**Background**

A regional delivery service is opening trial routes for small urgent parcels, from one depot to farms and clinics nearby. It needs a delivery octocopter: a battery-powered aircraft with eight rotors and a cargo box that flies without a pilot. Nobody prepares the landing places, so it has to find a clear one itself. Vans take the aircraft to each day's starting point.

**Goals**

- Carry 2 kg, in parcels up to 200 × 200 × 130 mm.
- Hover for 12 minutes with that load, with a fifth of the charge left.
- Land under control after losing any one rotor.
- Measure the distance to ground and obstacles on four sides, from level to straight down, out to 40 m.
- Let a remote pilot watch and take over.
- On the ground, one press stops all rotors without relying on software. The same press must not stop them in the air.
- Load parcels and change the battery by hand, without tools.

**Constraints**

- Empty mass with battery: 9 kg, so that one person can lift it.
- Span ready to fly: at most 1.6 m.
- In the van it stands in a bay 800 × 800 mm, with nothing taken off.
- It runs on 22.2 V packs, which the depot's chargers take.
- It lands in grass; the box stays at least 100 mm above the ground.
- It may touch down with its full weight on one end of the landing gear. Battery and cargo stay in place at 3 g in any direction.
- It flies outdoors in dry weather. Dust and chaff stay out of the box.
- Twenty are built a year. This is a premium product: reliability comes before price.
- The maker is a small workshop for machined and sheet parts. It can't work carbon fibre, and the volume doesn't repay moulds.

The designer's answer:

**What the rotors must lift**

I allow 12.8 kg in the air with the parcel, which is 125.6 N, or 15.7 N a rotor. Full thrust is 28 N a rotor, 1.8 times the hover.

Hover should take about 1,900 W, an estimate to be tested. Twelve minutes is then 380 Wh, or 475 Wh with a fifth held back. A 22 Ah pack at 22.2 V holds 488 Wh and gives 12.3 minutes. A 16 Ah pack saves about 0.7 kg, but lasts under 10 minutes.

**Eight arms, not four pairs**

Eight rotors can sit on eight arms, or in pairs above and below four arms. Pairs allow larger propellers within 1.6 m. But the lower rotor takes the underside of the arm, which is where downward-looking sensors need a free view. I choose eight arms, 45° apart.

The blades reach 184.5 mm from the motor's axis. Neighbouring axes are 400 mm apart, so the discs clear each other by about 30 mm, and the span is 1,414 mm.

If one rotor stops, the rest can still balance lift, pitch, roll and yaw. The four at 45° and 90° from it rise to 22.2 N, the opposite one gives 18.4 N, and the last two 9.2 N each. That is within 28 N, but above the motors' continuous torque, so a lost rotor means landing at once.

The motors are bought 600 W outrunners that drive directly. Hover needs an estimated 0.34 N m of their rated 0.35 N m, which leaves almost no continuous margin. If they run too hot on the bench, they must be a size larger. Each blade turns on a 4 mm shoulder screw between an aluminium yoke and a strap. At 7,500 rpm an 11 g blade pulls with 0.011 × 0.078 × 785² = 530 N.

**Getting 1.4 m into an 800 mm bay**

Arms that fold sideways would lie across their neighbours: each is 381 mm long, and a side of the hub offers only about 130 mm per arm. So they fold down through 70°, with the blades laid back along them. Folded, the aircraft measures about 690 × 690 mm.

The arm is a 22 × 0.8 mm tube of 6061. Full thrust bends it most at the knuckle's end, 315 mm from the motor: 28 × 315 / 272 mm³ = 32 MPa.

At the fold, thrust presses the knuckle's tail onto the fork's floor: 9.9 N m over a 15 mm lever, about 660 N. The 4 mm lock pin therefore doesn't carry the thrust; it keeps the arm from dropping. Two springs push it home, and a red knob at each end draws it back 6 mm. A folded arm rests by its own weight on a nylon stop.

**A hub of two thin plates**

Each fork passes about 10.6 N m into the hub. One 3 mm plate would take that in bending. Two 1.5 mm plates, 30 mm apart inside, take it as 340 N in their own planes, and are some 300 times stiffer for the same metal. The space between them holds the power board, the main fuse and the current sensor.

The plates are 7075, for the landing loads at the leg bolts rather than for thrust. Spacers round those bolts load both plates.

**Looking for a landing place**

Fixed rangefinders at every 10° would need ten a side, forty in all. Instead, one rangefinder hangs under every second arm, four in all, and a servo swings each from 10° above level to straight down. Laser and cradle are roughly 40 g at 40 mm, or 0.02 N m; the servo is rated at 0.2 N m. A fifth laser looks straight down from the tail of the battery tray. The lasers reach 50 m.

**Battery and parcel under the hub**

Two 10 mm rails hang from the hub on four aluminium hangers, in rubber grommets. The battery tray is screwed to clamps on the rails, and the box hangs below. The space above the hub stays free for the flight controller and a deck of boards, under a hood that carries the satellite antennas outside.

The box has full, rounded sides, 289 mm wide and 201 mm high. Its mouth passes a parcel 220 mm wide and 150 mm high. The front end is the lid, on two hinges and two finger latches. A 5 mm foam gasket closes to 3.5 mm.

Left loose, a parcel could slide about in a box some 85 mm wider. So stops stand round it on four sides, 204 mm apart and 10 mm higher than the foam floor. Two straps run under the foam and the end stops, and over the parcel. Smaller parcels travel packed tight in a carton of 200 × 200 × 130 mm, which weighs about 0.1 kg. One that is too long or too high to go into the carton gets light foam blocks taped to its sides, out to 200 × 200 mm; they weigh no more. Straps, stops and carton add 0.15 kg, or 1.2%, to the 12.8 kg. Hover then takes 1.8% more power, and the 12.3 minutes become 12.1.

**Touching down on one end**

The legs splay by 21° to skids 610 mm apart. The full 126 N on one skid end bends the skid, a 15 × 1.2 mm tube, to about 210 MPa. The leg tube sees about 180 MPa at its pin hole in the bracket. Both are 7075, with a yield point near 500 MPa. The short glued socket at the foot of the leg is harder to calculate, and needs a drop test.

**Making twenty a year**

- Hub plates and deck are cut by laser, so a changed hole costs nothing in tooling.
- Forks, knuckles, mounts, yokes, brackets and tees are 6061, milled or turned, then anodised.
- Most small flat plates are routed from 1.5 to 3 mm phenolic laminate, which is half as dense as aluminium.
- Box, lid, hood, clips and stops are sintered PA12. The box wall is 1.6 mm, thinning to 1.2 mm in the domes. This needs no mould, but the red shells have to be filled and painted.
- Tubes are sawn, and drilled in jigs where they are pinned.

**Power, signals and the stop**

Hover draws 1,900 / 22.2 = 86 A through 12 mm² leads and a 200 A fuse. Full thrust draws about 210 A, just above the fuse's rating, so it is for short bursts only. Each speed controller has its own 40 A fuse, so a short takes out one rotor only.

The arm leads run through the knuckle and inside the tube, with slack at the fold, and leave by a rubber bush near the motor. Scanner cables are taped under the tubes.

The stop button, which isn't drawn, opens two loops to the power board. Diodes then hold all eight throttles low. No processor is involved up to there, but the speed controllers obey by their own firmware. While the flight controller signals that it is airborne, an open loop only calls for a landing.

**Putting it together and keeping it going**

The bottom plate comes first, with forks, posts, stops and power board. The arms go in complete and are plugged in while the hub is open; then the top plate closes it. The carrier is built on the bench, where a driver reaches its screws, and bolted on from above, as are the legs. Hatch, deck, box, battery, hood and propellers follow.

To change the battery, one opens two straps and the plugs, lifts the pack over a 9 mm chock and slides it out at the front.

The parcel's straps are threaded under the foam floor before the lid goes on. To load, one holds their rear ends up, lifts the parcel in over the front stop, and draws the straps tight at the mouth.

**Check against the brief**

- 2 kg payload: met on thrust, 28 N a rotor against 15.7 N; the motors' heat in a long hover is to be tested. Parcel size: met, 200 × 130 mm through a mouth of 220 × 150 mm, and 200 mm long between stops 204 mm apart.
- 12 minutes: 12.1 on paper with a new pack, to be tested; there is no real margin, and ageing will use it up. So the aircraft must lose weight, or the pack must grow.
- Loss of one rotor: thrust suffices, 22.2 N of 28 N; control is to be tested, and how long the motors bear the 0.48 N m that this takes.
- Ranging: the swing is met, from 10° above level to straight down. The 50 m reach is the catalogue's, to be tested on dark ground.
- Remote pilot: two cameras, video links and receivers are fitted; to be tested.
- Stop button: missed in part. Loops and diodes need no software, but the speed controllers do, and so does the airborne signal. The controllers need an input that cuts their power stages directly, and switches on both legs must tell ground from air. The button needs a place that a hand reaches clear of the blades. The rest is to be tested.
- No tools for parcel or battery: met.
- 9 kg empty: missed. The 12.8 kg in the air leaves 10.8 kg without the parcel, and the parcel's straps and stops make it 10.9 kg, 2.5 kg of it battery. Two people should lift it. I see no cheap way to shed 1.9 kg, so I ask the buyer: may one person lift it with the battery out, at 8.4 kg?
- Span 1.6 m: met, 1.41 m. Van bay: met, 690 mm.
- 22.2 V packs: met.
- Box above the ground: met, 116 mm.
- Landing on one end: the tubes hold the weight at rest, at 210 MPa of 500 MPa. The blow of touching down comes on top, and must be worked out for the fastest descent; the joints and the hub plates are to be tested.
- 3 g on battery and cargo: the parcel is held on paper. With its carton it pushes with 2.1 × 3 × 9.81 = 62 N. Upward, that is 16 N in each of the straps' four runs. Against an end stop it is 62 × 21 / 93 mm³ = 14 MPa at the stop's feet and about 25 MPa in the box wall under them, where PA12 bears some 45 MPa. The hangers hold at about 65 MPa, where 6061 yields near 240 MPa; their bolts, the straps, clamps and box are to be tested.
- Dust: gasket fitted, to be tested.
- Outdoors in dry weather: no seal against rain is needed; flight in wind is to be tested.
- Twenty a year without moulds or carbon work: met. Price: not costed.

One weakness remains at the fold. If an arm slips from the hand, its stop gives for an instant, and a laser left near the end of its swing can touch the box. So the arm must come to rest a few degrees higher, for which the van bay leaves 110 mm; that isn't drawn yet.

I haven't yet drawn the changes to the stop button in the model that follows. They hold up its release, and their weight comes off the 12.1 minutes.

design.py (build123d, millimetres) builds the pieces and their assembly, and ends with product, the parts list, where each made piece names the folder of its shop programs. Its other words: bodies: what moves as one, the first standing still; joins: how the copies of a body hold; joints: a tree, each at 0 in the pose drawn; stops: copies that meet at the end of a range; followers: pushed along until they touch; springs: their two ends; cables: drawn only; order: each copy with the way it comes from, and how far; show: about six seconds of the product at work; limbs: a latch, tab or flap that bends as part of its piece; carries: the load of its use; yearly: how many are made in a year; spec: the ratings, loads, sizes and flows of such a product; drives: what moves each axis; tools: tool points with their payload; balances: it walks, flies, swims or balances. Part 1 of 4:

FILE: design.py
"""Autonomous delivery octocopter: folding arms, four swinging laser scanners, cargo box for 2 kg."""
from functools import cache
from math import atan2, copysign, cos, degrees, hypot, radians, sin, sqrt, tan

from build123d import *


# ---------------------------------------------------------------- sizes
PLATE, HUB_PLATE = 2, 1.5  # all flat plates but the carrier bars and the deck; the two of the hub and its hatch
M2_CLEAR, M3_CLEAR, M4_CLEAR, M5_CLEAR = 2.4, 3.2, 4.3, 5.3
PILOT_22, PILOT_29 = 1.7, 2.3  # for tapping screws 2.2 and 2.9
WASHER_D, WASHER_T = 7, 0.5  # ISO 7089 M3
PITCH = {2: 0.4, 2.5: 0.45, 3: 0.5, 4: 0.7, 5: 0.8}
TAP_RUN = 1.5  # drilled beyond a blind thread
M3_DEEP, M4_DEEP = 7.5, 8.5
GLUE_GAP, CLAMP_PLAY, PRINT_PLAY, LEAD_IN = 0.1, 0.1, 0.25, 0.4
O_RING, O_RING_GAP = (4, 2), 1.6  # bore and cord; squeezed by a fifth

# Hub
HUB_Z, HUB_GAP, HUB_APOTHEM = 464.5, 30, 160
EDGE_BREAK = 0.3  # on both faces of the hub plates
HUB_FLOOR = HUB_Z + HUB_PLATE
HUB_ROOF = HUB_FLOOR + HUB_GAP
HUB_TOP = HUB_ROOF + HUB_PLATE
HUB_MID = HUB_FLOOR + HUB_GAP / 2
WALL_W, WALL_NOTCH, POST = 62, (6, 14), 8
POST_R = HUB_APOTHEM - PLATE - POST / 2
WALL_ANGLES = (0, 45, 90, 135, 180, 225, 315)
PANEL_SCREW_X, PANEL_BOARD, PANEL_WINDOW = 22, (54, 22), (35, 20)
VENT_X, VENT_Y, VENT_W = (114, 128), 22, 4
TOP_WINDOW_R, BOTTOM_WINDOW_R, WINDOW, WINDOW_CORNER = 82, 112, (18, 26), 5
HUB_EYE, LEAD_SLOT_Y, LEAD_SLOT = 44, -145, (32, 16)
BAYS = {(45, 135, 225, 315): (72, 122), (90,): (88, 144)}  # between the arms: angles, and the radii between which the bottom plate is open
BAY_RIB = 44  # what stays of the plate under each arm
HATCH_OPENING, HATCH_LAP, HATCH_SCREW_R, HATCH_EAR = 64, 6, 79, 14  # over the power board's fuses and small plugs
HATCH_TOP, HATCH_WINDOW_X = HUB_TOP + HUB_PLATE, 40

# Arms; x runs along the tube from the fold, z = 0 is the tube's axis
ARM_ANGLES = [22.5 + 45 * k for k in range(8)]
FOLD_R, FOLD_Z, FOLD_DROP, DIHEDRAL = 171, 476, 4, 2.5
TUBE_D, TUBE_WALL, TUBE_X = 22, 0.8, (11, 315)
SLEEVE_D, SLEEVE_X, SLEEVE_EDGE, LEAD_WAY = 26, (8, 39), 0.5, 18
CROSS_PIN_D, CROSS_PIN_BORE, CROSS_PIN_X, MOUNT_PIN_X = 3, 1.8, 22, 304  # ISO 8752 spring pins clock both ends of the tube
FORK_W, FORK_GAP, FORK_BACK, FORK_NOSE, FORK_FLOOR, FORK_HEEL = 30, 18, -35, 6.5, -7.5, -12
FORK_SCREWS = [(x, y) for x in (-30, -17) for y in (-12, 12)]
FOLD_END, STOP_W, STOP_H, STOP_SCREW_X = 70, 17, 10.5, -19.5  # a folded arm's laser clears the box wherever it points
STOP_SINK_D, STOP_SINK = 9, 3.5  # takes the washer, the lock nut and its socket
PIVOT_D, PIVOT_L, TAIL_W, TAIL_R, TAIL_TOP, TAIL_SLOT, TAIL_D = 5, 30, 17.8, 19, 11, 9, 29
LOCK_X, LOCK_Z, LOCK_D, LOCK_NOTCH, LOCK_TRAVEL, LOCK_PLAY = -14, 7.5, 4, 4.2, 6, 0.3
LOCK_PIN_D, LOCK_STUD, RELIEF_D, RELIEF_W = LOCK_D - 0.06, FORK_W / 2 + LOCK_PLAY, 2.3, 1.3
KNOB_D, KNOB_L, KNOB_STUD, KNOB_COLLAR, KNOB_WAIST, KNOB_EDGE = 8, 11, 7, (7, 3), (5.6, 2), 0.8
SPRING_D, SPRING_WIRE, SPRING_FITTED, SPRING_FREE, SPRING_PLUG, SPRING_TAP = 3, 0.3, 14, 20, 4, 6.5
GROMMET_X, GROMMET_HOLE = 258, 10
MOTOR_X = 354
MOUNT_X, MOUNT_W, MOUNT_H, MOUNT_NECK, MOUNT_LUG, MOUNT_DECK, MOUNT_CAP = (289, 381), 40, 16, 317, 19, 3, 3
MOUNT_SLIT, MOUNT_SLIT_END, RECESS_X, RECESS_H, RECESS_DEPTH, RECESS_R = 1, TUBE_X[1], (323, 373), 11, 0.5, 10
MOUNT_CAP_H, MOUNT_POST, MOUNT_END_R, MOUNT_END_DEPTH, WAIST_X, WAIST_R = 18, 4, 4, 1, 299, 4.2
MOUNT_VENT, MOUNT_VENT_AT, MOUNT_VENT_R = (6, 7), (341, -1), 2
MOUNT_EYE, MOUNT_WALL, MOUNT_BOSS_Y, MOUNT_SEAT, MOUNT_CORNER = 16, 1.5, 13.5, 34, 4.5  # the deck is thick only under the motor
MOUNT_CLAMP_SCREWS = [(294, -15), (294, 15)]
STACK_SPOTS = [(x, y) for x in (-11.5, 11.5) for y in (-26, 26)]
STACK_X, STACK_POST, STACK_STUD_POST = 321.5, 14, 15
FLOOR_SCREWS = [(x, y) for x in (STACK_X, MOTOR_X) for y in (-16.5, 16.5)]  # one pair stands between the scanner's standoffs
FLOOR_WINDOW, FLOOR_WINDOW_X = (42, 20), 350
GUIDE_SPOTS, GUIDE_POST, EAR = [(MOTOR_X - 22, 26), (MOTOR_X + 8, 26)], 12, 4
ESC, PLAIN_ESC_X, SCANNER_ESC_X = (57, 27, 11), 349.5, 306.5
TIE, TIE_SLOT, PLAIN_TIES, SCANNER_TIES = (3.6, 1), (5, 2.6), (331, 369), (284, 330.5)  # cable ties round the speed controllers
BULLET, SIGNAL_PLUG = (5, 18), (4, 4, 12)  # each passes the bush in the tube
RED_ARMS, SCANNER_ARMS = (1, 2), (0, 2, 4, 6)
CLAMP_W, CLAMP_H, CLAMP_T, CLAMP_SCREW_Y, CLAMP_GAP = 36, 14, 8, 14, 0.5
CLAMP_AT, RADIO_AT = {3: 118, 4: 44, 7: 44}, {0: (134, 84), 6: (100, 47)}  # arm: x; x and the antenna's angle
SWIVEL, RADIO_ANTENNA_L = (36, 0, -15), 88
TAPE_AT, TAPE_W = {0: (239,), 2: (172, 237), 4: (232,), 6: (139, 234)}, 14

# Motors and propellers; z = 0 is the motor's base
MOTOR_D, MOTOR_H, MOTOR_PCD, SHAFT_D, PROP_SCREW_Y = 39, 32, 25, 4, 6
MOTOR_TEETH, MOTOR_POLES, STATOR_D, STATOR_Z, BEARING, BEARING_Z = 12, 14, 32, (10, 23), (4, 11, 4), (3, 21)
YOKE_T, YOKE_W, YOKE_DISC, YOKE_SINK_D, YOKE_SINK, BLADE_X, BLADE_ROOT, STRAP_T = 5.5, 11, 21, 6, 2.7, 14.5, 6, 2
BLADE_PIN_D, BLADE_PIN_L, BLADE_PIN_THREAD, BLADE_PIN_HEAD = 4, 10, 4, (6, 3)
WAVE_WASHER, WAVE_GAP, WAVE_FREE = (9, 4.3), 0.6, 1  # a light wave spring presses each blade's root with 17 N; drawn flat, as high as it sits
# along the blade, chord, thickness, pitch angle, sweep, height
BLADE_ROWS = [(3, 8, 4.5, 0, 0, 3), (16, 16, 4, 16, 0, 2.5), (29, 28, 3.4, 22, -2, 1.5), (42, 33, 3, 21, -3, 1), (55, 34, 2.7, 19, -3, 1.2), (68, 33, 2.5, 17, -2.5, 1.6), (81, 31, 2.3, 15, -2, 2.1), (94, 29, 2.1, 13.5, -1.5, 2.6), (107, 26.5, 1.9, 12, -1, 3.1), (120, 24, 1.7, 11, -1, 3.6), (133, 21.5, 1.5, 10, -0.5, 4.1), (146, 19, 1.4, 9, 0, 4.6), (159, 16, 1.3, 8, 0, 5)]
WINGLET_ROWS = [(163, 14, 1.3, 7, -1, 3.5), (170, 6, 1, 5, -4, -2)]
PROP_ANGLES = (106, 105, 105, 72, 88, 80, 80, 98)

# Scanners; the origin is on the swivel's axis
SCAN_X, SCAN_Z, SCAN_UP, SCAN_DOWN = 339, -59, 10, 90
SCAN_POSES = (5, 20, 20, 38)  # below level
SERVO, SERVO_MID, SERVO_SEAT, SERVO_FLANGE, SERVO_HORN, HORN_ARM, SPLINE = (32, 17, 21), -8, 7.5, 2.5, 21, 13, (5.6, 12)
SERVO_SCREWS = [(SERVO_MID + x, z) for x in (-19.5, 19.5) for z in (-4, 4)]
FRAME_L, FRAME_BACK, FRAME_DECK = 46, -19.5, (15, 18)
CHEEK_SCREWS = [(SERVO_MID + 8.5 * k, 12) for k in range(-2, 3)]
WEB_X, WEB_H, CRADLE_ARM = (18, 23), 34, (-24, -20)
WEB_SCREWS = [(sum(WEB_X) / 2, z) for z in (-7.5, -2.5, 2.5, 7.5)]
LIDAR, LIDAR_BARREL, LIDAR_L = (20, 40, 16), 17, 35
LIDAR_SCREWS = [(x, y) for x in (-13.5, 13.5) for y in (-15, 15)]
SHOULDER_D, SHOULDER_L, INSERT_D, INSERT_L = 4, 5, 4, 4

# Legs; z runs up the tube from the skid's axis, x outward
SKID_X, SKID_D, SKID_L, CAP_D, CAP_L, CAP_END, SPLAY = 305, 15, 600, 26, 24, 5, 21
LEG_TOP = (HUB_Z - CAP_D / 2) / cos(radians(SPLAY))
LEG_TOP_X = SKID_X - LEG_TOP * sin(radians(SPLAY))
LEG_FOOT, LEG_L, SKID_WALL = 9, 459, 1.2
BRACKET_W, BRACKET_X, BRACKET_Z, BRACKET_LUG, BRACKET_SLIT = 34, (-24, 17), (-49, -19), 12, 1
BRACKET_CLAMP_SCREWS, BRACKET_PIN_Z = [(-17, -44), (-17, -33)], -32
SPACER_D, SPACER_EDGE, SPACER_PILOT = 8, 0.3, (6, 1.3)
LEG_BOLTS = [(x, y) for x in (116, 144) for y in (-12, 12)]
TEE_D, TEE_H, TEE_CROSS, TEE_BOLT_Z, TEE_FLATS, TEE_SPOT = 27, 30, (19, 40), 22, 26, 7
CLIP_D, CLIP_T, CLIP_PAD, CLIP_BOSS, CLIP_SOCKET, CLIP_LUG, CLIP_SCREW_Y = 27, 8, 16, 21, 17, 10, 17
VIDEO_CLIPS, RECEIVER_CLIPS, WHIP_CLIPS, LOBE_CLIP, CLIP_TURN = (316, 385), (79, 131), (102, 350), 198, 30
VIDEO, VIDEO_AT, LAMP, LAMP_AT = (27, 18, 90), (197, 356), (10, 5, 36), (174, 412)
RECEIVER, BOOT, BOOT_PITCH, BOOT_RIBS = (22, 10, 44), (13, 6, 2.5), 4, 3
LAMP_BEAD, LAMP_PITCH, LAMP_BEADS = 3, 8, 4
WHIP_SPIGOT, WHIP_L = (3, 3.5), 57

# Carrier, battery and box
RAIL_X, RAIL_Z, RAIL_D, RAIL_L, RAIL_SLIT = 78, 348, 10, 252, 1
HANGER_Y, HANGER_W, HANGER_EYE, HANGER_KNEE = 107, 23, 12, 399
HANGER_T, HANGER_WEB, HANGER_RECESS = 8, 3, 16  # thick against fore-and-aft loads, thin where the grommet sits
HANGER_FACE = HANGER_Y + HANGER_WEB / 2
HANGER_HOLES_X, HANGER_BOLT_Y, HANGER_HOLES_Z = (83.5, 95.5), HANGER_FACE - HANGER_T / 2, 431
RAIL_CLAMP_X, RAIL_CLAMP_Z, RAIL_CLAMP_T, TRAY_SCREW_X, BAR_SCREW = (52, 85), (340, 355), 12, 66, (57, 343.5)
BAR_Y, BAR_T, BAR_Z, BAR_EYE, BAR_PITCH = 122.5, 3, (334, 353), 7.5, 9
FOOT_X, FOOT_W, FOOT_Z, FOOT_SCREWS_Z = 70, 9, (318, 337.5), (328, 334)
FOOT, FOOT_BOLT_Y, FOOT_INSERT_L = (12, 16), 110, 6
CLAMP_Y = BAR_Y - RAIL_CLAMP_T / 2
TRAY_W, TRAY_Z, TAIL_LASER_Y, COMPASS_Y = 140, RAIL_CLAMP_Z[1], 202, 170
BATTERY, BATTERY_CROWN, BATTERY_CORNERS, STRAP_Y, STRAP_W, STRAP_BAND = (92, 230, 54), 7, (5, 9), 38, 20, 1.2
WRAP_OPENING, WRAP_T = (82, 38), 1  # the shrink sleeve leaves an arch open at each end
CHOCK, CHOCK_SCREW_X = (40, 6, 9), 14  # they hold the battery lengthwise
CHOCK_Y = (BATTERY[1] + CHOCK[1]) / 2 + 0.5
BOX_HALF, BOX_Z, BOX_FULL, BOX_WALL = (144.5, 100.5), 217, 4, 1.6
BOX_SEAM, BOX_GAP, BOX_FLANGE, BOX_FLANGE_T, GASKET_T, GASKET_GAP = -130, 1, 11, 2.5, 5, 3.5
BOX_BACK, BOX_TAIL = 95, 1.6  # where the tail begins, and its length over the lid's
BOX_END_ROWS = [(0, 0), (12, 1), (24, 5), (34, 13), (41, 25), (45, 42), (47, 60), (48, 80)]  # depth, inset
DOME_WALL, DOME_FROM = 1.2, (12, 34)  # beyond pads and bosses the wall thins between these depths
BOX_PAD_X, BOX_PAD_T, BOX_BOSS, BOX_BOSS_Z = 145, 7, (16, 18), (309, 319)
HINGE_Z, HINGE_H, HINGE_T, HINGE_LEAF = (187, 239), 27, 4, 17
HINGE_SCREWS = [(11, -8), (11, 8)]
LATCH_Z, LATCH_Y, LATCH_REACH, LATCH_T, LATCH_LIFT, LATCH_PEG, PEG_D = (181, 233), -112, 28, SHOULDER_L - O_RING_GAP, 35, 11, 5
LATCH_DWELL, LATCH_TOP, DETENT_ANGLE, DETENT_LIFT, DETENT_ROOT, DETENT_GAP = 13, 16.5, 78, 0.8, 22, 3
LINER, BOX_DOUBLER = (170, 200, 5), (3, 22)
PARCEL, PARCEL_STOP, PARCEL_STOP_H, PARCEL_STRAP_X = (200, 130), (102, 105), 10, 35  # the largest parcel's side and height; the stops' faces from the box's middle, and their height over the liner

# Camera on its thumb screw; the origin is on the screw's axis
CAMERA_AT, CAMERA_TILT, CAMERA, CAMERA_MID = (-94, -153, 425), 45, (59, 26, 41), (-21, -26, -29)
FINGER_T, FINGER_GAP, FINGER_R = 3, 3.2, 7.5  # action-camera fingers

# Hood and what it covers
HOOD_WALL, HOOD_PAD = 1.2, (26, 30, 3)  # the pads lie inside, under the antennas' arms
HOOD_ROWS = [(0, 108, 111), (52, 108, 111), (79, 101, 104), (102, 87, 91), (120, 66, 77), (131, 39, 51), (134, 14, 26)]  # height, main facets, corner facets
HOOD_SCREW_X, HOOD_SCREW_Z, HOOD_BAR, HOOD_BAR_SCREW_X = 24, 7, (57, 6, 10), 12
HOOD_BAR_R = HOOD_ROWS[0][1] - HOOD_WALL - HOOD_BAR[1] / 2
TRUSS_ROOT, TRUSS_TIP, TRUSS_GAP = [(95.5, 599), (103, 587.5)], [(152, 608.5), (160, 611)], 16
PUCK_X, PUCK_Z, PUCK_D, PUCK_RIM = 158, 619, 62, 10
PUCK_WAY, PUCK_WAY_X = (7.5, 5.2), 4.5  # passes the antenna's four-way JST GH plug
PUCK_SCREWS, PUCK_FLOOR, INSERT_DEEP = [(0, -16), (0, 16)], 3, 6  # two screws fix each magnetometer's heading
DECK_POST, DECK_XY, DECK, DECK_T = 55, 62, (150, 152), 1.5
DECK_WINDOWS = [((0, 0), (54, 54)), ((0, 63), (92, 14)), ((-36, -63), (26, 14)), ((36, -63), (26, 14))]
DECK_TOP = HUB_TOP + DECK_POST + DECK_T
BOBBIN, BOBBIN_HOLE, BOBBINS = 10, 7, [(x, y) for x in (-27, 27) for y in (-44, 44)]
CONTROLLER, CONTROLLER_SOCKETS = (44, 94, 16), [(x, s * y) for s in (-1, 1) for x in (-10, 10) for y in (25, 33, 41)]
BOARD_T, SPACER_H, PAD = 1.6, 5, (34, 20, 2)
POWER_APOTHEM, POWER_HOLE_XY = 62, 41
AUTONOMY_SIDE, AUTONOMY_HOLE_XY = 76, 33.5
REGULATOR_BOARD, FALLBACK_BOARD, SCANNER_BOARD = (42, 24), (56, 28), (68, 28)
REGULATORS, FALLBACK_Y = [(x, y) for x in (-64, 64) for y in (-23, 23)], -66
DECK_SLOT_R, DECK_SLOT, DECK_SLOT_CORNER = 45, (10, 46), 3
MAIN_LEAD_D, MAIN_LEAD_X, MAIN_LEAD_H = 6.5, 12.5, 11  # how the two main leads lie in the hub
SENSOR, SENSOR_AT, SENSOR_SCREWS = (18, 24, 17), (-MAIN_LEAD_X, -108), [(0, -7), (0, 7)]
FUSE, FUSE_LID, FUSE_AT = (18, 48, 17), (14, 44), (MAIN_LEAD_X, -96)  # for a MIDI fuse, 41 x 12, on M5 studs 30 apart; its lid opens under the hub
FUSE_SCREWS, FUSE_EAR = [(-12.5, -16), (12.5, 16)], 6.5
SADDLE, SADDLE_Y, SADDLE_SCREWS, SADDLE_CAP, SADDLE_SQUEEZE = (48, 8), -127, [(-20, 0), (20, 0)], 6, 0.4
# Sockets on the boards
POWER_LEADS, POWER_HARNESS, POWER_FEEDS = [(11, -19), (-11, -19)], (-0.6, 29.5), [(x, y) for x in (-26.5, 26.5) for y in (-9, 9)]
POWER_SCANNERS, POWER_STOPS, PANEL_SOCKETS = (-19, 23), {"button": (-8.8, -4.5), "fallback": (7, -4.5)}, {"autonomy": (-7, 3), "stop": (-5, -5.5)}
POWER_PLUG_R, POWER_PLUG_PITCH, POWER_SIGNAL, POWER_LEAD_D = 56, 7.2, (56, 14), 5.5
XT60, XT60_R = (10, 15.5, 8.1), 62.5  # what stands out of its socket, and where that begins
REGULATOR_IN, REGULATOR_OUT = (-16.3, 0), [(16.5, -5.5), (16.5, 5.5)]
SCANNER_SOCKETS = {"bus": (-29, 6.5), "servo": (-28.6, -6.5), "laser": (30.6, 0)}  # they open over the board's ends
FALLBACK_SOCKETS = {"supply": (-23, 0), "autonomy": (-12, 9.5), "controller": (0, 9.5), "receiver": (23, 0), "stop": (13, 9.5)}
AUTONOMY_EDGE, AUTONOMY_PITCH = 33, 13
AUTONOMY_SOCKETS = {  # the side that it is on, and its place there
    "supply": (0, -0.5), "scanner 1": (0, 1.5), "radio": (0, -1.5),
    "laser": (90, -1.5), "controller": (90, 0), "scanner 2": (90, 1.5),
    "receiver": (180, -1.5), "scanner supply": (180, 0), "scanner 3": (180, 1.5),
    "panel": (270, -1.5), "fallback": (270, 0), "scanner 4": (270, 1.5),
}

# ---------------------------------------------------------------- features
UP, DOWN, RIGHT, LEFT, BACK, FRONT = (0, 0, 1), (0, 0, -1), (1, 0, 0), (-1, 0, 0), (0, 1, 0), (0, -1, 0)
RISING, HANGING = (Align.CENTER, Align.CENTER, Align.MIN), (Align.CENTER, Align.CENTER, Align.MAX)
CUT = Mode.SUBTRACT
SIDES = (-1, 1)


def on(point, way=UP):
    """A place whose z points along way."""
    return Location(Plane(point, x_dir=BACK if abs(way[0]) > 0.99 else Vector(RIGHT) - Vector(way) * way[0], z_dir=way))


def level(points, z, way=UP):
    return [on((x, y, z), way) for x, y in points]


def upright(points, y, way):
    return [on((x, y, z), way) for x, z in points]


def turned(point, angle):
    a = radians(angle)
    return point[0] * cos(a) - point[1] * sin(a), point[0] * sin(a) + point[1] * cos(a)


def square(x, y=None):
    return [(i * x, j * (y or x)) for i in SIDES for j in SIDES]


def side_plane(y):
    """Sketches in x and z, and extrudes toward -y."""
    return Plane.XZ.offset(-y)


def block(x, y, z, mode=Mode.ADD):
    with Locations((sum(x) / 2, sum(y) / 2, sum(z) / 2)):
        Box(abs(x[1] - x[0]), abs(y[1] - y[0]), abs(z[1] - z[0]), mode=mode)


def boss(d, height, *spots):
    with Locations(*spots):
        Cylinder(d / 2, height, align=RISING)


def hole(d, depth, *spots):
    with Locations(*spots):
        Cylinder(d / 2, depth, align=HANGING, mode=CUT)


def drilled(d, depth, *spots):
    hole(d, depth, *spots)
    with Locations(*[s * Pos(0, 0, -depth) for s in spots]):
        Cone(0, d / 2, 0.3 * d, align=HANGING, mode=CUT)


def tapped(d, depth, *spots):
    hole(d, depth, *spots)
    drilled(d - PITCH[d], depth + TAP_RUN, *spots)


def lead_in(d, *spots):
    with Locations(*spots):
        Cone(d / 2, d / 2 + LEAD_IN, LEAD_IN, align=HANGING, mode=CUT)


def holes(d, points):
    with Locations(*points):
        Circle(d / 2, mode=CUT)


def outline(*corners, mode=Mode.ADD):
    """A polygon in a sketch; a corner (x, y, r) is rounded."""
    with BuildSketch() as shape:
        Polygon(*[c[:2] for c in corners], align=None)
        for x, y, r in (c for c in corners if len(c) == 3):
            fillet(shape.vertices().sort_by_distance((x, y, 0))[0], r)
    face = shape.sketch.face()
    add(face if face.normal_at().Z > 0 else -face, mode=mode)


def mirrored(corners):
    """Completes half an outline about the x axis."""
    return [*corners, *[(c[0], -c[1], *c[2:]) for c in reversed(corners)]]


def facets(apothem, count, turn=0, mode=Mode.ADD):
    RegularPolygon(apothem, count, major_radius=False, rotation=180 / count + turn, mode=mode)


def lathe(*profile, mode=Mode.ADD):
    """Revolves corners (radius, z) about z."""
    with BuildSketch(Plane.XZ) as section:
        outline(*profile)
    revolve(section.sketch, Axis.Z, mode=mode)


def closed_curve(points):
    add(Edge.make_spline([Vector(p) for p in points], periodic=True, parameters=list(range(len(points) + 1))))


def bar(start, end, width, mode=Mode.ADD):
    """A round-ended strip between two points of a sketch."""
    with Locations(((start[0] + end[0]) / 2, (start[1] + end[1]) / 2)):
        SlotCenterToCenter(hypot(end[0] - start[0], end[1] - start[1]), width, rotation=degrees(atan2(end[1] - start[1], end[0] - start[0])), mode=mode)


# ---------------------------------------------------------------- hub
FORK_HOLES = [turned((FOLD_R + x, y), a) for a in ARM_ANGLES for x, y in FORK_SCREWS]
POSTS = [(*turned((POST_R, 0), a), a) for a in WALL_ANGLES] + [(s * PANEL_SCREW_X, -POST_R, 270) for s in SIDES]
POST_HOLES = [p[:2] for p in POSTS]
LEG_HOLES = [(s * x, y) for s in SIDES for x, y in LEG_BOLTS]
HANGER_HOLES = [p for x in HANGER_HOLES_X for p in square(x, HANGER_BOLT_Y)]
STOP_HOLES = [turned((FOLD_R + STOP_SCREW_X, 0), a) for a in ARM_ANGLES]
HATCH_SCREWS = [turned((HATCH_SCREW_R, 0), 90 * k) for k in range(4)]
UNIT_HOLES = [(x + u, y + v) for (x, y), screws in ((FUSE_AT, FUSE_SCREWS), (SENSOR_AT, SENSOR_SCREWS)) for u, v in screws]
SADDLE_HOLES = [(x, SADDLE_Y + y) for x, y in SADDLE_SCREWS]
HOOD_BAR_HOLES = [turned((s * HOOD_BAR_SCREW_X, -HOOD_BAR_R), 90 * k) for k in range(4) for s in SIDES]


def hub_outline(window_r):
    facets(HUB_APOTHEM, 16)
    with PolarLocations(window_r, len(ARM_ANGLES), ARM_ANGLES[0]):
        RectangleRounded(*WINDOW, WINDOW_CORNER, mode=CUT)
    holes(M3_CLEAR, FORK_HOLES + POST_HOLES + HATCH_SCREWS)


def open_wires(face):
    """The outline and the openings of a hub plate, which hands and cables meet; its screw and spacer holes are covered."""
    return [wire for wire in face.wires() if wire.bounding_box().size.X > SPACER_D]


def break_edges(part):
    chamfer([edge for face in part.faces().filter_by(Plane.XY) for wire in open_wires(face) for edge in wire.edges()], EDGE_BREAK)


@cache
def make_top_plate():
    with BuildPart() as part:
        with BuildSketch():
            hub_outline(TOP_WINDOW_R)
            holes(M3_CLEAR, HOOD_BAR_HOLES + square(DECK_XY))
            holes(M4_CLEAR, LEG_HOLES + HANGER_HOLES)
            for start, end in zip(*(square(x, VENT_Y) for x in VENT_X)):
                bar(start, end, VENT_W, CUT)
            outline(*[(*turned((HATCH_OPENING / cos(radians(ARM_ANGLES[0])), 0), 45 * k), WINDOW_CORNER) for k in range(8)], mode=CUT)
        extrude(amount=HUB_PLATE)
        break_edges(part)
    return part.part


@cache
def make_hatch():
    with BuildPart() as part:
        with BuildSketch() as plan:
            facets(HATCH_OPENING + HATCH_LAP, 8, ARM_ANGLES[0])
            for start, end in zip(HATCH_SCREWS[:2], HATCH_SCREWS[2:]):
                bar(start, end, HATCH_EAR)
            fillet([v for v in plan.vertices() if abs(min(abs(v.X), abs(v.Y)) - HATCH_EAR / 2) < 1e-4 and hypot(v.X, v.Y) < HATCH_SCREW_R], 3)
            with PolarLocations(HATCH_WINDOW_X, 2):
                RectangleRounded(*WINDOW, WINDOW_CORNER, mode=CUT)
            holes(M3_CLEAR, HATCH_SCREWS)
            holes(BOBBIN_HOLE, BOBBINS)
        extrude(amount=HUB_PLATE)
    return part.part


@cache
def make_bottom_plate():
    with BuildPart() as part:
        with BuildSketch():
            hub_outline(BOTTOM_WINDOW_R)
            holes(M3_CLEAR, STOP_HOLES + UNIT_HOLES + SADDLE_HOLES + square(POWER_HOLE_XY))
            holes(SPACER_PILOT[0] + 0.2, LEG_HOLES + HANGER_HOLES)
            Circle(HUB_EYE / 2, mode=CUT)
            for angles, radii in BAYS.items():
                half = [(r, r * tan(radians(ARM_ANGLES[0])) - BAY_RIB / 2 / cos(radians(ARM_ANGLES[0]))) for r in radii]
                for angle in angles:
                    outline(*[(*turned(corner, angle), WINDOW_CORNER) for corner in mirrored(half)], mode=CUT)
            with Locations((0, LEAD_SLOT_Y)):
                RectangleRounded(*LEAD_SLOT, WINDOW_CORNER, mode=CUT)
            with Locations(FUSE_AT):
                RectangleRounded(FUSE_LID[0] + 0.6, FUSE_LID[1] + 0.6, 2.5, mode=CUT)
        extrude(amount=HUB_PLATE)
        break_edges(part)
    return part.part


@cache
def make_hub_wall():
    with BuildPart() as part:
        with BuildSketch():
            RectangleRounded(WALL_W, HUB_GAP, 1)
            with Locations(*[(s * WALL_W / 2, FOLD_Z + LOCK_Z - HUB_MID) for s in SIDES]):  # room for a finger at the lock knobs
                RectangleRounded(2 * WALL_NOTCH[0], WALL_NOTCH[1], 4, mode=CUT)
            Circle(M3_CLEAR / 2, mode=CUT)
        extrude(amount=PLATE)
    return part.part


@cache
def make_front_panel():
    with BuildPart() as part:
        with BuildSketch():
            RectangleRounded(WALL_W, HUB_GAP, 1)
            holes(M3_CLEAR, [(s * PANEL_SCREW_X, 0) for s in SIDES])
            RectangleRounded(*PANEL_WINDOW, 2, mode=CUT)  # room for the plugs behind the board
        extrude(amount=PLATE)
    return part.part


@cache
def make_wall_post():
    with BuildPart() as part:
        Box(POST, POST, HUB_GAP)
        tapped(3, M3_DEEP, on((0, 0, HUB_GAP / 2)), on((0, 0, -HUB_GAP / 2), DOWN))
        hole(3, POST, on((POST / 2, 0, 0), RIGHT))
    return part.part


def saddle_bores(z):
    hole(MAIN_LEAD_D - SADDLE_SQUEEZE, SADDLE[1], *upright([(s * MAIN_LEAD_X, z) for s in SIDES], SADDLE[1] / 2, BACK))


@cache
def make_lead_saddle():
    """With its cap it squeezes both main leads, so that no pull on the battery's plugs reaches fuse, sensor or board."""
    with BuildPart() as part:
        add(cased((*SADDLE, MAIN_LEAD_H), 2))
        saddle_bores(MAIN_LEAD_H)
        hole(M3_CLEAR, MAIN_LEAD_H, *level(SADDLE_SCREWS, MAIN_LEAD_H))
    return part.part


@cache
def make_lead_cap():
    with BuildPart() as part:
        add(cased((*SADDLE, SADDLE_CAP), 2))
        saddle_bores(0)
        hole(M3_CLEAR, SADDLE_CAP, *level(SADDLE_SCREWS, SADDLE_CAP))
    return part.part


# ---------------------------------------------------------------- arm fold
FORK_Z = (HUB_FLOOR - FOLD_Z, HUB_ROOF - FOLD_Z)
SPRING_SEAT = LOCK_X - LOCK_D / 2 - SPRING_FITTED
SPRING_Y = (FORK_W + FORK_GAP) / 4
SPRING_SPOTS = [on((FORK_BACK, s * SPRING_Y, LOCK_Z), LEFT) for s in SIDES]


@cache
def make_fork():
    """The origin is on the fold's axis. The floor takes the thrust, the slots guide the lock pin; its springs go in from behind."""
    low, high = FORK_Z
    with BuildPart() as part:
        with BuildSketch(Plane.XZ):
            outline((FORK_BACK, low), (FORK_HEEL, low), (-7, -FORK_NOSE, 5), (FORK_NOSE, -FORK_NOSE, FORK_NOSE), (FORK_NOSE, 14, 2), (FORK_HEEL, high), (FORK_BACK, high))
            bar((LOCK_X, LOCK_Z), (LOCK_X - LOCK_TRAVEL, LOCK_Z), LOCK_D, CUT)
            Circle(PIVOT_D / 2, mode=CUT)
        extrude(amount=FORK_W / 2, both=True)
        block((FORK_BACK, FORK_NOSE), (-FORK_GAP / 2, FORK_GAP / 2), (FORK_FLOOR, high), CUT)
        block((FORK_HEEL, FORK_NOSE), (-FORK_GAP / 2, FORK_GAP / 2), FORK_Z, CUT)
        tapped(3, M3_DEEP, *level(FORK_SCREWS, high), *level(FORK_SCREWS, low, DOWN))
        hole(SPRING_PLUG - PITCH[SPRING_PLUG], LOCK_X - LOCK_TRAVEL - FORK_BACK, *SPRING_SPOTS)
        hole(SPRING_PLUG, SPRING_TAP, *SPRING_SPOTS)
        hole(M3_CLEAR, FORK_FLOOR - low, on((STOP_SCREW_X, 0, FORK_FLOOR)))
        lead_in(PIVOT_D, *[on((0, s * FORK_W / 2, 0), (0, s, 0)) for s in SIDES])
        with BuildSketch():
            outline(*mirrored([(FORK_NOSE - LEAD_IN, FORK_GAP / 2), (FORK_NOSE, FORK_GAP / 2 + LEAD_IN)]))
        extrude(amount=high, both=True, mode=CUT)
    return part.part


@cache
def make_fold_stop():
    """In the fork's frame, bolted under the bottom plate, with a lip on its edge. The folded arm's sleeve lies in its hollow."""
    top, edge = HUB_Z - FOLD_Z, HUB_APOTHEM - FOLD_R
    low, lip = top - STOP_H, FORK_FLOOR - 1
    folded = Rot(0, FOLD_END - DIHEDRAL, 0) * on((SLEEVE_X[0] - 0.5, 0, FOLD_DROP), LEFT)
    with BuildPart() as part:
        with BuildSketch(Plane.XZ):
            outline((FORK_BACK, top), (edge, top), (edge, lip), (-8.5, lip), (-3.5, -12), (0.5, low), (STOP_SCREW_X - STOP_SINK_D, low, 3), (FORK_BACK, top - 3))
        extrude(amount=STOP_W / 2, both=True)
        hole(SLEEVE_D, SLEEVE_X[1], folded)
        hole(M3_CLEAR, STOP_H, on((STOP_SCREW_X, 0, top)))
        hole(STOP_SINK_D, STOP_SINK, on((STOP_SCREW_X, 0, low), DOWN))
    return part.part


@cache
def make_knuckle():
    """Sleeve for the tube, and a forked tail whose notch takes the lock pin. The leads pass between the ears, and have the height of the sleeve to bend in."""
    start, end = SLEEVE_X
    with BuildPart() as part:
        with BuildSketch(Plane.XZ):
            with Locations(Pos(0, -FOLD_DROP) * Rot(0, 0, -DIHEDRAL)):
                Circle(TAIL_R)
                with Locations((0, FORK_FLOOR)):
                    Rectangle(2 * TAIL_R, TAIL_R, align=(Align.CENTER, Align.MAX), mode=CUT)
                bar((LOCK_X + 0.5, LOCK_Z), (-2 * TAIL_R, LOCK_Z), LOCK_NOTCH, CUT)
                lip = LOCK_Z + LOCK_NOTCH / 2
                outline((LOCK_X - 1.4, lip), (LOCK_X - 3.4, lip + 1), (LOCK_X - 3.4, lip), mode=CUT)  # leads the pin in
            outline((-TAIL_R - 1, TAIL_TOP), (start, TAIL_TOP), (start, FORK_FLOOR - FOLD_DROP), (-TAIL_R - 1, FORK_FLOOR - FOLD_DROP), mode=Mode.INTERSECT)
            holes(PIVOT_D, [(0, -FOLD_DROP)])
        extrude(amount=TAIL_W / 2, both=True)
        block((-TAIL_R - 1, start), (-TAIL_SLOT / 2, TAIL_SLOT / 2), (-SLEEVE_D, SLEEVE_D), CUT)
        with BuildSketch(Plane.XY.offset(-FOLD_DROP)):
            for s in SIDES:
                outline((LEAD_IN - TAIL_R, s * TAIL_W / 2), (-TAIL_R - 1, s * TAIL_W / 2), (-TAIL_R - 1, s * (TAIL_W / 2 - LEAD_IN - 1)))
        revolve(axis=Axis((0, 0, -FOLD_DROP), BACK), mode=CUT)
        lead_in(PIVOT_D, *[on((0, s * TAIL_W / 2, -FOLD_DROP), (0, s, 0)) for s in SIDES])
        with BuildSketch(Plane.XY):
            r, bore, edge = SLEEVE_D / 2, (TUBE_D + GLUE_GAP) / 2, SLEEVE_EDGE
            outline((start, TAIL_SLOT / 2), (start, r), (end - edge, r), (end, r - edge), (end, bore + edge), (end - edge, bore), (TUBE_X[0], bore), (TUBE_X[0], TAIL_SLOT / 2))
        revolve(axis=Axis.X)
        with Locations(on((0, 0, 0), RIGHT)):  # the ears stay within the turned diameter
            Cylinder(TAIL_D / 2, 4 * end, mode=Mode.INTERSECT)
        with BuildSketch(Plane.YZ.offset(start)):
            SlotOverall(LEAD_WAY, TAIL_SLOT, rotation=90)
        extrude(amount=TUBE_X[0] - start, mode=CUT)
        hole(CROSS_PIN_D, 2 * SLEEVE_D, on((CROSS_PIN_X, SLEEVE_D, 0), BACK))
    return part.part


@cache
def make_lock_pin():
    tip, root = LOCK_STUD + KNOB_STUD, RELIEF_D / 2
    with BuildPart() as part:
        lathe(*mirrored([(0, tip), (root, tip), (1.5, tip - 1.5 + root), (1.5, LOCK_STUD + RELIEF_W), (root, LOCK_STUD + RELIEF_W), (root, LOCK_STUD), (LOCK_PIN_D / 2, LOCK_STUD)]))
    return part.part


@cache
def make_lock_knob():
    r, collar, waist, low, high = KNOB_D / 2, KNOB_COLLAR[0] / 2, KNOB_WAIST[0] / 2, KNOB_COLLAR[1], KNOB_COLLAR[1] + KNOB_WAIST[1]
    with BuildPart() as part:
        lathe((1.5, 0), (collar, 0), (collar, low), (waist, low), (waist, high), (r, high), (r, KNOB_L - KNOB_EDGE), (r - KNOB_EDGE, KNOB_L), (1.5, KNOB_L))
    return part.part


@cache
def make_lock_spring():
    with BuildPart() as part:
        Cylinder(SPRING_D / 2, SPRING_FITTED, align=RISING)
        Cylinder(SPRING_D / 2 - SPRING_WIRE, SPRING_FITTED, align=RISING, mode=CUT)
    return part.part


def tube(d, length, wall=TUBE_WALL):
    Cylinder(d / 2, length, align=RISING)
    Cylinder(d / 2 - wall, length, align=RISING, mode=CUT)


@cache
def make_arm_tube():
    """Along z from its root; +x is the arm's underside."""
    with BuildPart() as part:
        tube(TUBE_D, TUBE_X[1] - TUBE_X[0])
        hole(CROSS_PIN_D, 2 * TUBE_D, on((0, TUBE_D, CROSS_PIN_X - TUBE_X[0]), BACK), on((TUBE_D, 0, MOUNT_PIN_X - TUBE_X[0]), RIGHT))
        hole(GROMMET_HOLE, TUBE_D, on((TUBE_D, 0, GROMMET_X - TUBE_X[0]), RIGHT))
    return part.part


# ---------------------------------------------------------------- arm tip
MOTOR_SCREWS = [turned((MOTOR_PCD / 2, 0), 45 + 90 * k) for k in range(4)]
MOUNT_POCKET = (MOUNT_NECK + MOUNT_WALL, MOUNT_X[1] - MOUNT_CAP, MOUNT_W / 2 - MOUNT_WALL)
MOUNT_END_CUT = [(MOUNT_X[1] + MOUNT_END_R - MOUNT_END_DEPTH, s * (MOUNT_W / 2 - MOUNT_POST - MOUNT_END_R + MOUNT_END_DEPTH)) for s in SIDES]
SOCKET_D, MOUNT_SECTION = TUBE_D + CLAMP_PLAY, ((-MOUNT_LUG, MOUNT_LUG), MOUNT_H, 3.2)


@cache
def keyhole(lugs, thickness, blend):
    """A clamp's section: the ring with a lug to one side or both."""
    with BuildSketch() as shape:
        Circle(SLEEVE_D / 2)
        with Locations((sum(lugs) / 2, 0)):
            Rectangle(lugs[1] - lugs[0], thickness)
        fillet([v for v in shape.vertices() if abs(abs(v.Y) - thickness / 2) < 1e-4 and abs(hypot(v.X, v.Y) - SLEEVE_D / 2) < 1e-4], blend)
    return shape.sketch


def waist(s):
    """The corners of the hollow between the clamp's lug and the box."""
    inner, outer = s * SLEEVE_D / 2, s * MOUNT_W
    return [(WAIST_X, outer), (WAIST_X, inner, WAIST_R), (MOUNT_NECK, inner, WAIST_R), (MOUNT_NECK, outer)]


def mount_pocket(end):
    """The corners of the box's hollow from the neck up to end; it leaves a boss round each floor screw."""
    (near, far, side), y, r = MOUNT_POCKET, MOUNT_BOSS_Y, MOUNT_CORNER
    half = [(near, y, r), (STACK_X + 3, y, 3), (STACK_X + 9, side, r), (MOTOR_X - 9, side, r), (MOTOR_X - 3, y, 3), (MOTOR_X + 3, y, 3), (MOTOR_X + 9, side, r), (far, side, r)]
    return mirrored([corner for corner in half if corner[0] < end] + [(end, side, r)])


@cache
def make_motor_mount():
    """A hollow box under the motor, and a neck that is slit on both sides, pinned to the tube and drawn onto it."""
    start, end = MOUNT_X
    y, z = MOUNT_W / 2, MOUNT_H / 2
    with BuildPart() as part:
        with BuildSketch(Plane.YZ.offset(start)):
            add(keyhole(*MOUNT_SECTION))
        extrude(amount=MOUNT_NECK - start)
        with BuildSketch():
            for s in SIDES:
                outline(*waist(s))
        extrude(amount=z, both=True, mode=CUT)
        block((MOUNT_NECK, end), (-y, y), (-z, z))
        for s in SIDES:
            block((end - MOUNT_CAP, end), (s * (y - MOUNT_POST), s * y), (-MOUNT_CAP_H / 2, MOUNT_CAP_H / 2))
        with BuildSketch():
            bar(*MOUNT_END_CUT, 2 * MOUNT_END_R)
        extrude(amount=z, both=True, mode=CUT)
        with BuildSketch(Plane.XY.offset(-z)):
            outline(*mount_pocket(MOUNT_POCKET[1]))
        extrude(amount=MOUNT_H - MOUNT_DECK, mode=CUT)
        with BuildSketch(Plane.XY.offset(-z)):
            outline(*mount_pocket(MOTOR_X - MOUNT_SEAT / 2))
        extrude(amount=MOUNT_H - MOUNT_WALL, mode=CUT)
        with BuildSketch(Plane.XZ):
            with Locations(MOUNT_VENT_AT):
                RectangleRounded(*MOUNT_VENT, MOUNT_VENT_R)
        extrude(amount=y, both=True, mode=CUT)
        with BuildSketch():
            for s in SIDES:
                bar(*[(x, s * (y + RECESS_R - RECESS_DEPTH)) for x in RECESS_X], 2 * RECESS_R)
        extrude(amount=RECESS_H / 2, both=True, mode=CUT)
        hole(SOCKET_D, TUBE_X[1] - start, on((start, 0, 0), LEFT))
        lead_in(SOCKET_D, on((start, 0, 0), LEFT))
        hole(CROSS_PIN_D, 2 * SLEEVE_D, on((MOUNT_PIN_X, 0, SLEEVE_D)))
        block((start, MOUNT_SLIT_END), (-y, y), (-MOUNT_SLIT / 2, MOUNT_SLIT / 2), CUT)
        hole(3, MOUNT_H, *level(MOUNT_CLAMP_SCREWS, z))
        hole(M3_CLEAR, z, *level(MOUNT_CLAMP_SCREWS, z))
        hole(M3_CLEAR, MOUNT_DECK, *level([(MOTOR_X + u, v) for u, v in MOTOR_SCREWS], z))
        hole(MOUNT_EYE, MOUNT_DECK, on((MOTOR_X, 0, z)))
        tapped(3, M3_DEEP, *level(FLOOR_SCREWS, -z, DOWN))
    return part.part


FLOOR_X = (MOUNT_NECK + 0.5, MOUNT_X[1] - MOUNT_CAP - 0.5)


def ear(x, y):
    """The corners of a lug round a standoff's hole, on a floor's edge."""
    return [(x - EAR, MOUNT_W / 2, 2), (x - EAR, y + EAR, 3.5), (x + EAR, y + EAR, 3.5), (x + EAR, MOUNT_W / 2, 2)]


def tie_slots(*places):
    with Locations(*[(x, s * (ESC[1] + TIE_SLOT[1]) / 2) for x in places for s in SIDES]):
        SlotOverall(TIE_SLOT[0] + TIE_SLOT[1] / 2, TIE_SLOT[1], mode=CUT)


@cache
def make_mount_floor():
    """Closes the mount from below, and carries the speed controller; the motor's leads run inside the posts on its ears."""
    (start, end), y = FLOOR_X, MOUNT_W / 2
    with BuildPart() as part:
        with BuildSketch():
            outline((start, -y, 1), (start, y, 1), *ear(*GUIDE_SPOTS[0]), *ear(*GUIDE_SPOTS[1]), (end, y, 1), (end, -y, 1))
            holes(M3_CLEAR, FLOOR_SCREWS + GUIDE_SPOTS)
            tie_slots(*PLAIN_TIES)
        extrude(amount=PLATE)
    return part.part


@cache
def make_lead_keeper():
    (first, y), (last, _) = GUIDE_SPOTS
    with BuildPart() as part:
        with BuildSketch():
            outline((first - EAR, ESC[1] / 2 + 2, 1), (first - EAR, y + EAR, 3.5), (last + EAR, y + EAR, 3.5), (last + EAR, ESC[1] / 2 + 2, 1))
            holes(M3_CLEAR, GUIDE_SPOTS)
        extrude(amount=PLATE)
    return part.part


@cache
def make_scanner_floor():
    """Under the mount; its ears carry the standoffs. Aluminium, on four screws: the scanner's stack swings at 270 Hz, twice the rotors' 125."""
    start, end = FLOOR_X
    spots = [(STACK_X + u, v) for u, v in STACK_SPOTS]
    with BuildPart() as part:
        with BuildSketch():
            outline(*mirrored([(start, SLEEVE_D / 2, 2), (spots[1][0] - EAR, SLEEVE_D / 2), *ear(*spots[1])[1:], *ear(*spots[3]), (end, MOUNT_W / 2, 1)]))
            holes(M3_CLEAR, spots + FLOOR_SCREWS)
            with Locations((FLOOR_WINDOW_X, 0)):
                RectangleRounded(*FLOOR_WINDOW, WINDOW_CORNER, mode=CUT)
        extrude(amount=PLATE)
    return part.part


@cache
def make_controller_plate():
    """Its tongue backs the speed controller to its inner end."""
    x, y = (v + EAR for v in STACK_SPOTS[-1])
    tip, half = SCANNER_ESC_X - ESC[0] / 2 - STACK_X, ESC[1] / 2
    with BuildPart() as part:
        with BuildSketch():
            outline(*mirrored([(tip, half, 1.5), (-x, half, 3), (-x, y, 3.5), (x, y, 3.5)]))
            holes(M3_CLEAR, STACK_SPOTS)
            with Locations((0, -23), (0, 23)):
                RectangleRounded(12, 8, 3, mode=CUT)
            tie_slots(SCANNER_TIES[1] - STACK_X)
        extrude(amount=PLATE)
    return part.part


@cache
def make_speed_controller():
    with BuildPart() as part:
        Box(*ESC, align=RISING)
        fillet(part.edges().filter_by(Axis.X), 1.5)
        with BuildSketch(Plane.XY.offset(ESC[2] - 3)):  # the seam of its lid
            Rectangle(*ESC[:2])
            Rectangle(ESC[0] - 0.8, ESC[1] - 0.8, mode=CUT)
        extrude(amount=0.5, mode=CUT)
    return part.part


@cache
def make_cable_tie():
    """Round a speed controller, which stands on z = 0, and the plate over it."""
    (width, band), y, top = TIE, ESC[1] / 2, ESC[2] + PLATE
    with BuildPart() as part:
        with BuildSketch(Plane.YZ):
            for grow, mode in ((band, Mode.ADD), (0, CUT)):
                outline((-y - grow, -grow, 1.5 + grow), (y + grow, -grow, 1.5 + grow), (y + grow, top + grow, grow + 0.01), (-y - grow, top + grow, grow + 0.01), mode=mode)
        extrude(amount=width / 2, both=True)
        block((-width / 2 - 0.8, width / 2 + 0.8), (-y - 4.5, -y - band / 2), (3, 8))
    return part.part


@cache
def make_clamp_half():
    with BuildPart() as part:
        with BuildSketch(Plane.YZ):
            outline((-CLAMP_W / 2, CLAMP_GAP), (CLAMP_W / 2, CLAMP_GAP), (CLAMP_W / 2, CLAMP_H, 1), (-CLAMP_W / 2, CLAMP_H, 1))
            Circle(TUBE_D / 2, mode=CUT)
        extrude(amount=CLAMP_T / 2, both=True)
        hole(M3_CLEAR, CLAMP_H, *level([(0, s * CLAMP_SCREW_Y) for s in SIDES], CLAMP_H))
    return part.part


# ---------------------------------------------------------------- motor (one bought unit) and propeller
TUBE_R = BEARING[1] / 2 + 1
PROP_SCREWS = [(0, s * PROP_SCREW_Y) for s in SIDES]
BLADE_PIVOTS = [(s * BLADE_X, 0) for s in SIDES]
STRAP_Z = YOKE_T + BLADE_ROOT + WAVE_GAP
BLADE_PIN_SEAT = YOKE_T + BLADE_PIN_L - STRAP_Z - STRAP_T

@cache
def make_motor_base():
    r, top = BEARING[1] / 2, BEARING_Z[1] + BEARING[2]
    with BuildPart() as part:
        lathe((r, 0), (16, 0), (18, 4), (18, 7), (16.8, 7), (16.8, 4), (15, 2), (TUBE_R, 2), (TUBE_R, top), (r, top), (r, BEARING_Z[1]), (r - 1, BEARING_Z[1]), (r - 1, BEARING_Z[0] + BEARING[2]), (r, BEARING_Z[0] + BEARING[2]))
        boss(5.5, 6.5, *level(MOTOR_SCREWS, 0))
        hole(3, 6, *level(MOTOR_SCREWS, 0, DOWN))
        with Locations((0, 0, 4)), PolarLocations(17, 4):
            Box(6, 11, 3.2, mode=CUT)
    return part.part


@cache
def make_motor_stator():
    with BuildPart() as part:
        with BuildSketch(Plane.XY.offset(STATOR_Z[0])):
            Circle(TUBE_R + 2)
            with PolarLocations(STATOR_D / 2 - 4.5, MOTOR_TEETH):
                Rectangle(8, 2.2)
            with PolarLocations(STATOR_D / 2 - 0.9, MOTOR_TEETH):
                Rectangle(1.2, 6)
            Circle(TUBE_R, mode=CUT)
        extrude(amount=STATOR_Z[1] - STATOR_Z[0])
    return part.part


@cache
def make_motor_winding():
    low, high = STATOR_Z
    with BuildPart() as part:
        with Locations((0, 0, (low + high) / 2)), PolarLocations(11.7, MOTOR_TEETH):
            Box(5.4, 4.6, high - low + 3)
            Box(5.4, 2.2, high - low, mode=CUT)
        lathe((9.5, low - 2.5), (11, low - 2.5), (11, low - 1), (9.5, low - 1))
    return part.part


@cache
def make_motor_bearing():
    bore, outside, width = BEARING
    with BuildPart() as part:
        lathe((bore / 2, 0), (3, 0), (3, 0.3), (4.6, 0.3), (4.6, 0), (outside / 2, 0), (outside / 2, width), (4.6, width), (4.6, width - 0.3), (3, width - 0.3), (3, width), (bore / 2, width))
    return part.part


@cache
def make_motor_bell():
    r, shaft, seat = MOTOR_D / 2, SHAFT_D / 2 - 0.02, BEARING_Z[1] + BEARING[2]
    with BuildPart() as part:
        lathe((0, 0.5), (shaft, 0.5), (shaft, 2), (3, 2), (3, BEARING_Z[0]), (shaft, BEARING_Z[0]), (shaft, seat), (3, seat), (3, seat + 0.5), (9, seat + 0.5), (9, 29), (15.5, 29), (r - 1.3, 26), (r - 1.3, 8), (r, 8), (r, 26.5), (17, 31), (10, 31), (10, MOTOR_H), (shaft, MOTOR_H), (shaft, MOTOR_H + 3), (0, MOTOR_H + 3))
        with Locations((0, 0, sum(STATOR_Z) / 2)), PolarLocations(STATOR_D / 2 + 1.4, MOTOR_POLES):
            Box(2, 5.5, STATOR_Z[1] - STATOR_Z[0] + 1)
        with Locations((0, 0, 29.5)), PolarLocations(17, 8):
            Box(9, 7, 5, mode=CUT)
        hole(3, 6, *level(PROP_SCREWS, MOTOR_H))
    return part.part


@cache
def make_propeller_yoke():
    """Each blade's screw stands with its shoulder in a seat, and is tightened on the seat's floor."""
    with BuildPart() as part:
        with BuildSketch() as plan:
            bar(*BLADE_PIVOTS, YOKE_W)
            Circle(YOKE_DISC / 2)
            fillet([v for v in plan.vertices() if abs(abs(v.Y) - YOKE_W / 2) < 1e-4 and abs(v.X) < YOKE_DISC / 2], 3.5)
            Circle(SHAFT_D / 2, mode=CUT)
            holes(M3_CLEAR, PROP_SCREWS)
            holes(3, BLADE_PIVOTS)
        extrude(amount=YOKE_T)
        hole(YOKE_SINK_D, YOKE_SINK, *level(PROP_SCREWS, YOKE_T))
        hole(BLADE_PIN_D, BLADE_PIN_SEAT, *level(BLADE_PIVOTS, YOKE_T))
    return part.part


@cache
def make_propeller_strap():
    """Ties the two shoulders together, so that the blades pull against each other."""
    with BuildPart() as part:
        with BuildSketch():
            bar(*BLADE_PIVOTS, YOKE_W - 1)
            holes(BLADE_PIN_D, BLADE_PIVOTS)
        extrude(amount=STRAP_T)
    return part.part


def aerofoil(x, chord, thickness, pitch, sweep, height):
    with BuildSketch(Plane.YZ.offset(x)) as section:
        with BuildLine():
            for side in ([(0.4, 0.45), (0.15, 0.62), (-0.2, 0.45)], [(0.4, -0.3), (0.15, -0.38), (-0.2, -0.2)]):
                Spline(*[Vector(turned((u * chord, v * thickness), pitch)) + (sweep, height) for u, v in [(0.5, 0), *side, (-0.5, 0)]])
        make_face()
    return section.sketch


@cache
def make_left_blade():
    """Turns anticlockwise, seen from above."""
    with BuildPart() as part:
        loft([aerofoil(*row) for row in BLADE_ROWS])
        loft([aerofoil(*row) for row in BLADE_ROWS[-1:] + WINGLET_ROWS], ruled=True)
        Cylinder(YOKE_W / 2 + 0.5, BLADE_ROOT, align=RISING)
        hole(BLADE_PIN_D + 0.1, BLADE_ROOT, on((0, 0, BLADE_ROOT)))
    return part.part


@cache
def make_right_blade():
    with BuildPart() as part:
        add(make_left_blade())
        mirror(about=Plane.XZ, mode=Mode.REPLACE)
    return part.part


# ---------------------------------------------------------------- scanner
FRAME_X = (SERVO_MID - FRAME_L / 2, SERVO_MID + FRAME_L / 2)
FRAME_FACE = SERVO_SEAT - PLATE
FRAME_STACK = [(STACK_X - SCAN_X + x, y) for x, y in STACK_SPOTS]


@cache
def make_servo_frame():
    with BuildPart() as part:
        block(FRAME_X, (FRAME_BACK, FRAME_FACE), (-SERVO[1] / 2, FRAME_DECK[1]))
        with BuildSketch(Plane.XY.offset(FRAME_DECK[0])):
            with Locations((STACK_X - SCAN_X, 0)):
                RectangleRounded(2 * STACK_SPOTS[-1][0] + 8, 2 * STACK_SPOTS[-1][1] + 8, 3.5)
            holes(M3_CLEAR, FRAME_STACK)
        extrude(amount=FRAME_DECK[1] - FRAME_DECK[0])
        with BuildSketch(side_plane(FRAME_FACE)):
            with Locations((SERVO_MID, -2)):
                RectangleRounded(SERVO[0] + 0.6, SERVO[1] + 4.6, 0.5)
        extrude(amount=SERVO[2] - PLATE + 0.5, mode=CUT)
        block((FRAME_X[0], SERVO_MID), (-12.5, -7.5), (-SERVO[1] / 2, 2.5), CUT)
        hole(PILOT_22, 8, *upright(CHEEK_SCREWS + SERVO_SCREWS, FRAME_FACE, BACK))
        hole(INSERT_D, 6, on((0, FRAME_BACK, 0), FRONT))
    return part.part


@cache
def make_servo_cheek():
    with BuildPart() as part:
        with BuildSketch():
            (near, far), low, high, half = FRAME_X, -SERVO[1] / 2, FRAME_DECK[0] - 0.2, SERVO[0] / 2 + 0.3
            outline((near, low, 1), (SERVO_MID - half, low), (SERVO_MID - half, 0.3 - low, 1.5), (SERVO_MID + half, 0.3 - low, 1.5), (SERVO_MID + half, low), (far, low, 1), (far, high, 2), (near, high, 2))
            holes(M2_CLEAR, CHEEK_SCREWS + SERVO_SCREWS)
        extrude(amount=PLATE)
    return part.part


@cache
def make_servo_case():
    with BuildPart() as part:
        with BuildSketch(side_plane(SERVO_SEAT + 7)):
            with Locations((SERVO_MID, 0)):
                RectangleRounded(SERVO[0], SERVO[1], 2)
        extrude(amount=SERVO[2] + 7)
        with BuildSketch(side_plane(SERVO_SEAT + SERVO_FLANGE)):
            with Locations((SERVO_MID, 0)):
                RectangleRounded(FRAME_L - 1, SERVO[1] - 1, 2)
            holes(M2_CLEAR, SERVO_SCREWS)
        extrude(amount=SERVO_FLANGE)
        boss(13, 2, on((0, SERVO_SEAT + 7, 0), BACK))
        hole(6, 9, on((0, SERVO_SEAT + 9, 0), BACK))
    return part.part


@cache
def make_servo_output():
    with BuildPart() as part:
        boss(5.95, 9, on((0, SERVO_SEAT, 0), BACK))
        with BuildSketch(side_plane(SERVO_HORN - 2)):
            facets(SPLINE[0] / 2, SPLINE[1])
        extrude(amount=3)
        hole(3, 6, on((0, SERVO_HORN - 2, 0), BACK))
    return part.part


@cache
def make_servo_horn():
    with BuildPart() as part:
        with BuildSketch(side_plane(SERVO_HORN)):
            bar((0, 0), (HORN_ARM, 0), 7)
            Circle(5.5)
        extrude(amount=4)
        with BuildSketch(side_plane(SERVO_HORN - 2)):
            facets(SPLINE[0] / 2, SPLINE[1])
        extrude(amount=2, mode=CUT)
        hole(M3_CLEAR, 2, on((0, SERVO_HORN, 0), BACK))
        hole(3, 4, on((HORN_ARM, SERVO_HORN, 0), BACK))
    return part.part


def cradle_arm(end):
    outline(*mirrored([(-7.5, 7.5, 7), (WEB_X[0] - 3, 11, 3), (end, 11, 1)]))


@cache
def make_cradle_cheek():
    with BuildPart() as part:
        with BuildSketch():
            cradle_arm(WEB_X[1] + 1)
            holes(M3_CLEAR, [(0, 0), (HORN_ARM, 0)])
            holes(M2_CLEAR, WEB_SCREWS)
            holes(3, [(7, -4.5), (7, 4.5)])
        extrude(amount=PLATE)
    return part.part


@cache
def make_cradle():
    with BuildPart() as part:
        with BuildSketch(side_plane(CRADLE_ARM[1])):
            cradle_arm(WEB_X[1])
            Circle(SHOULDER_D / 2 + 0.12, mode=CUT)
        extrude(amount=CRADLE_ARM[1] - CRADLE_ARM[0])
        with BuildSketch(Plane.YZ.offset(WEB_X[0])):
            outline(*mirrored([(CRADLE_ARM[0], 11), (-19, WEB_H / 2, 2), (19, WEB_H / 2, 2), (SERVO_HORN, 11)]))
            RectangleRounded(20, 12, 3, mode=CUT)
        extrude(amount=WEB_X[1] - WEB_X[0])
        hole(PILOT_22, 7, *upright(WEB_SCREWS, SERVO_HORN, BACK))
        hole(PILOT_22, WEB_X[1] - WEB_X[0], *[on((WEB_X[1], y, z), RIGHT) for z, y in LIDAR_SCREWS])
    return part.part
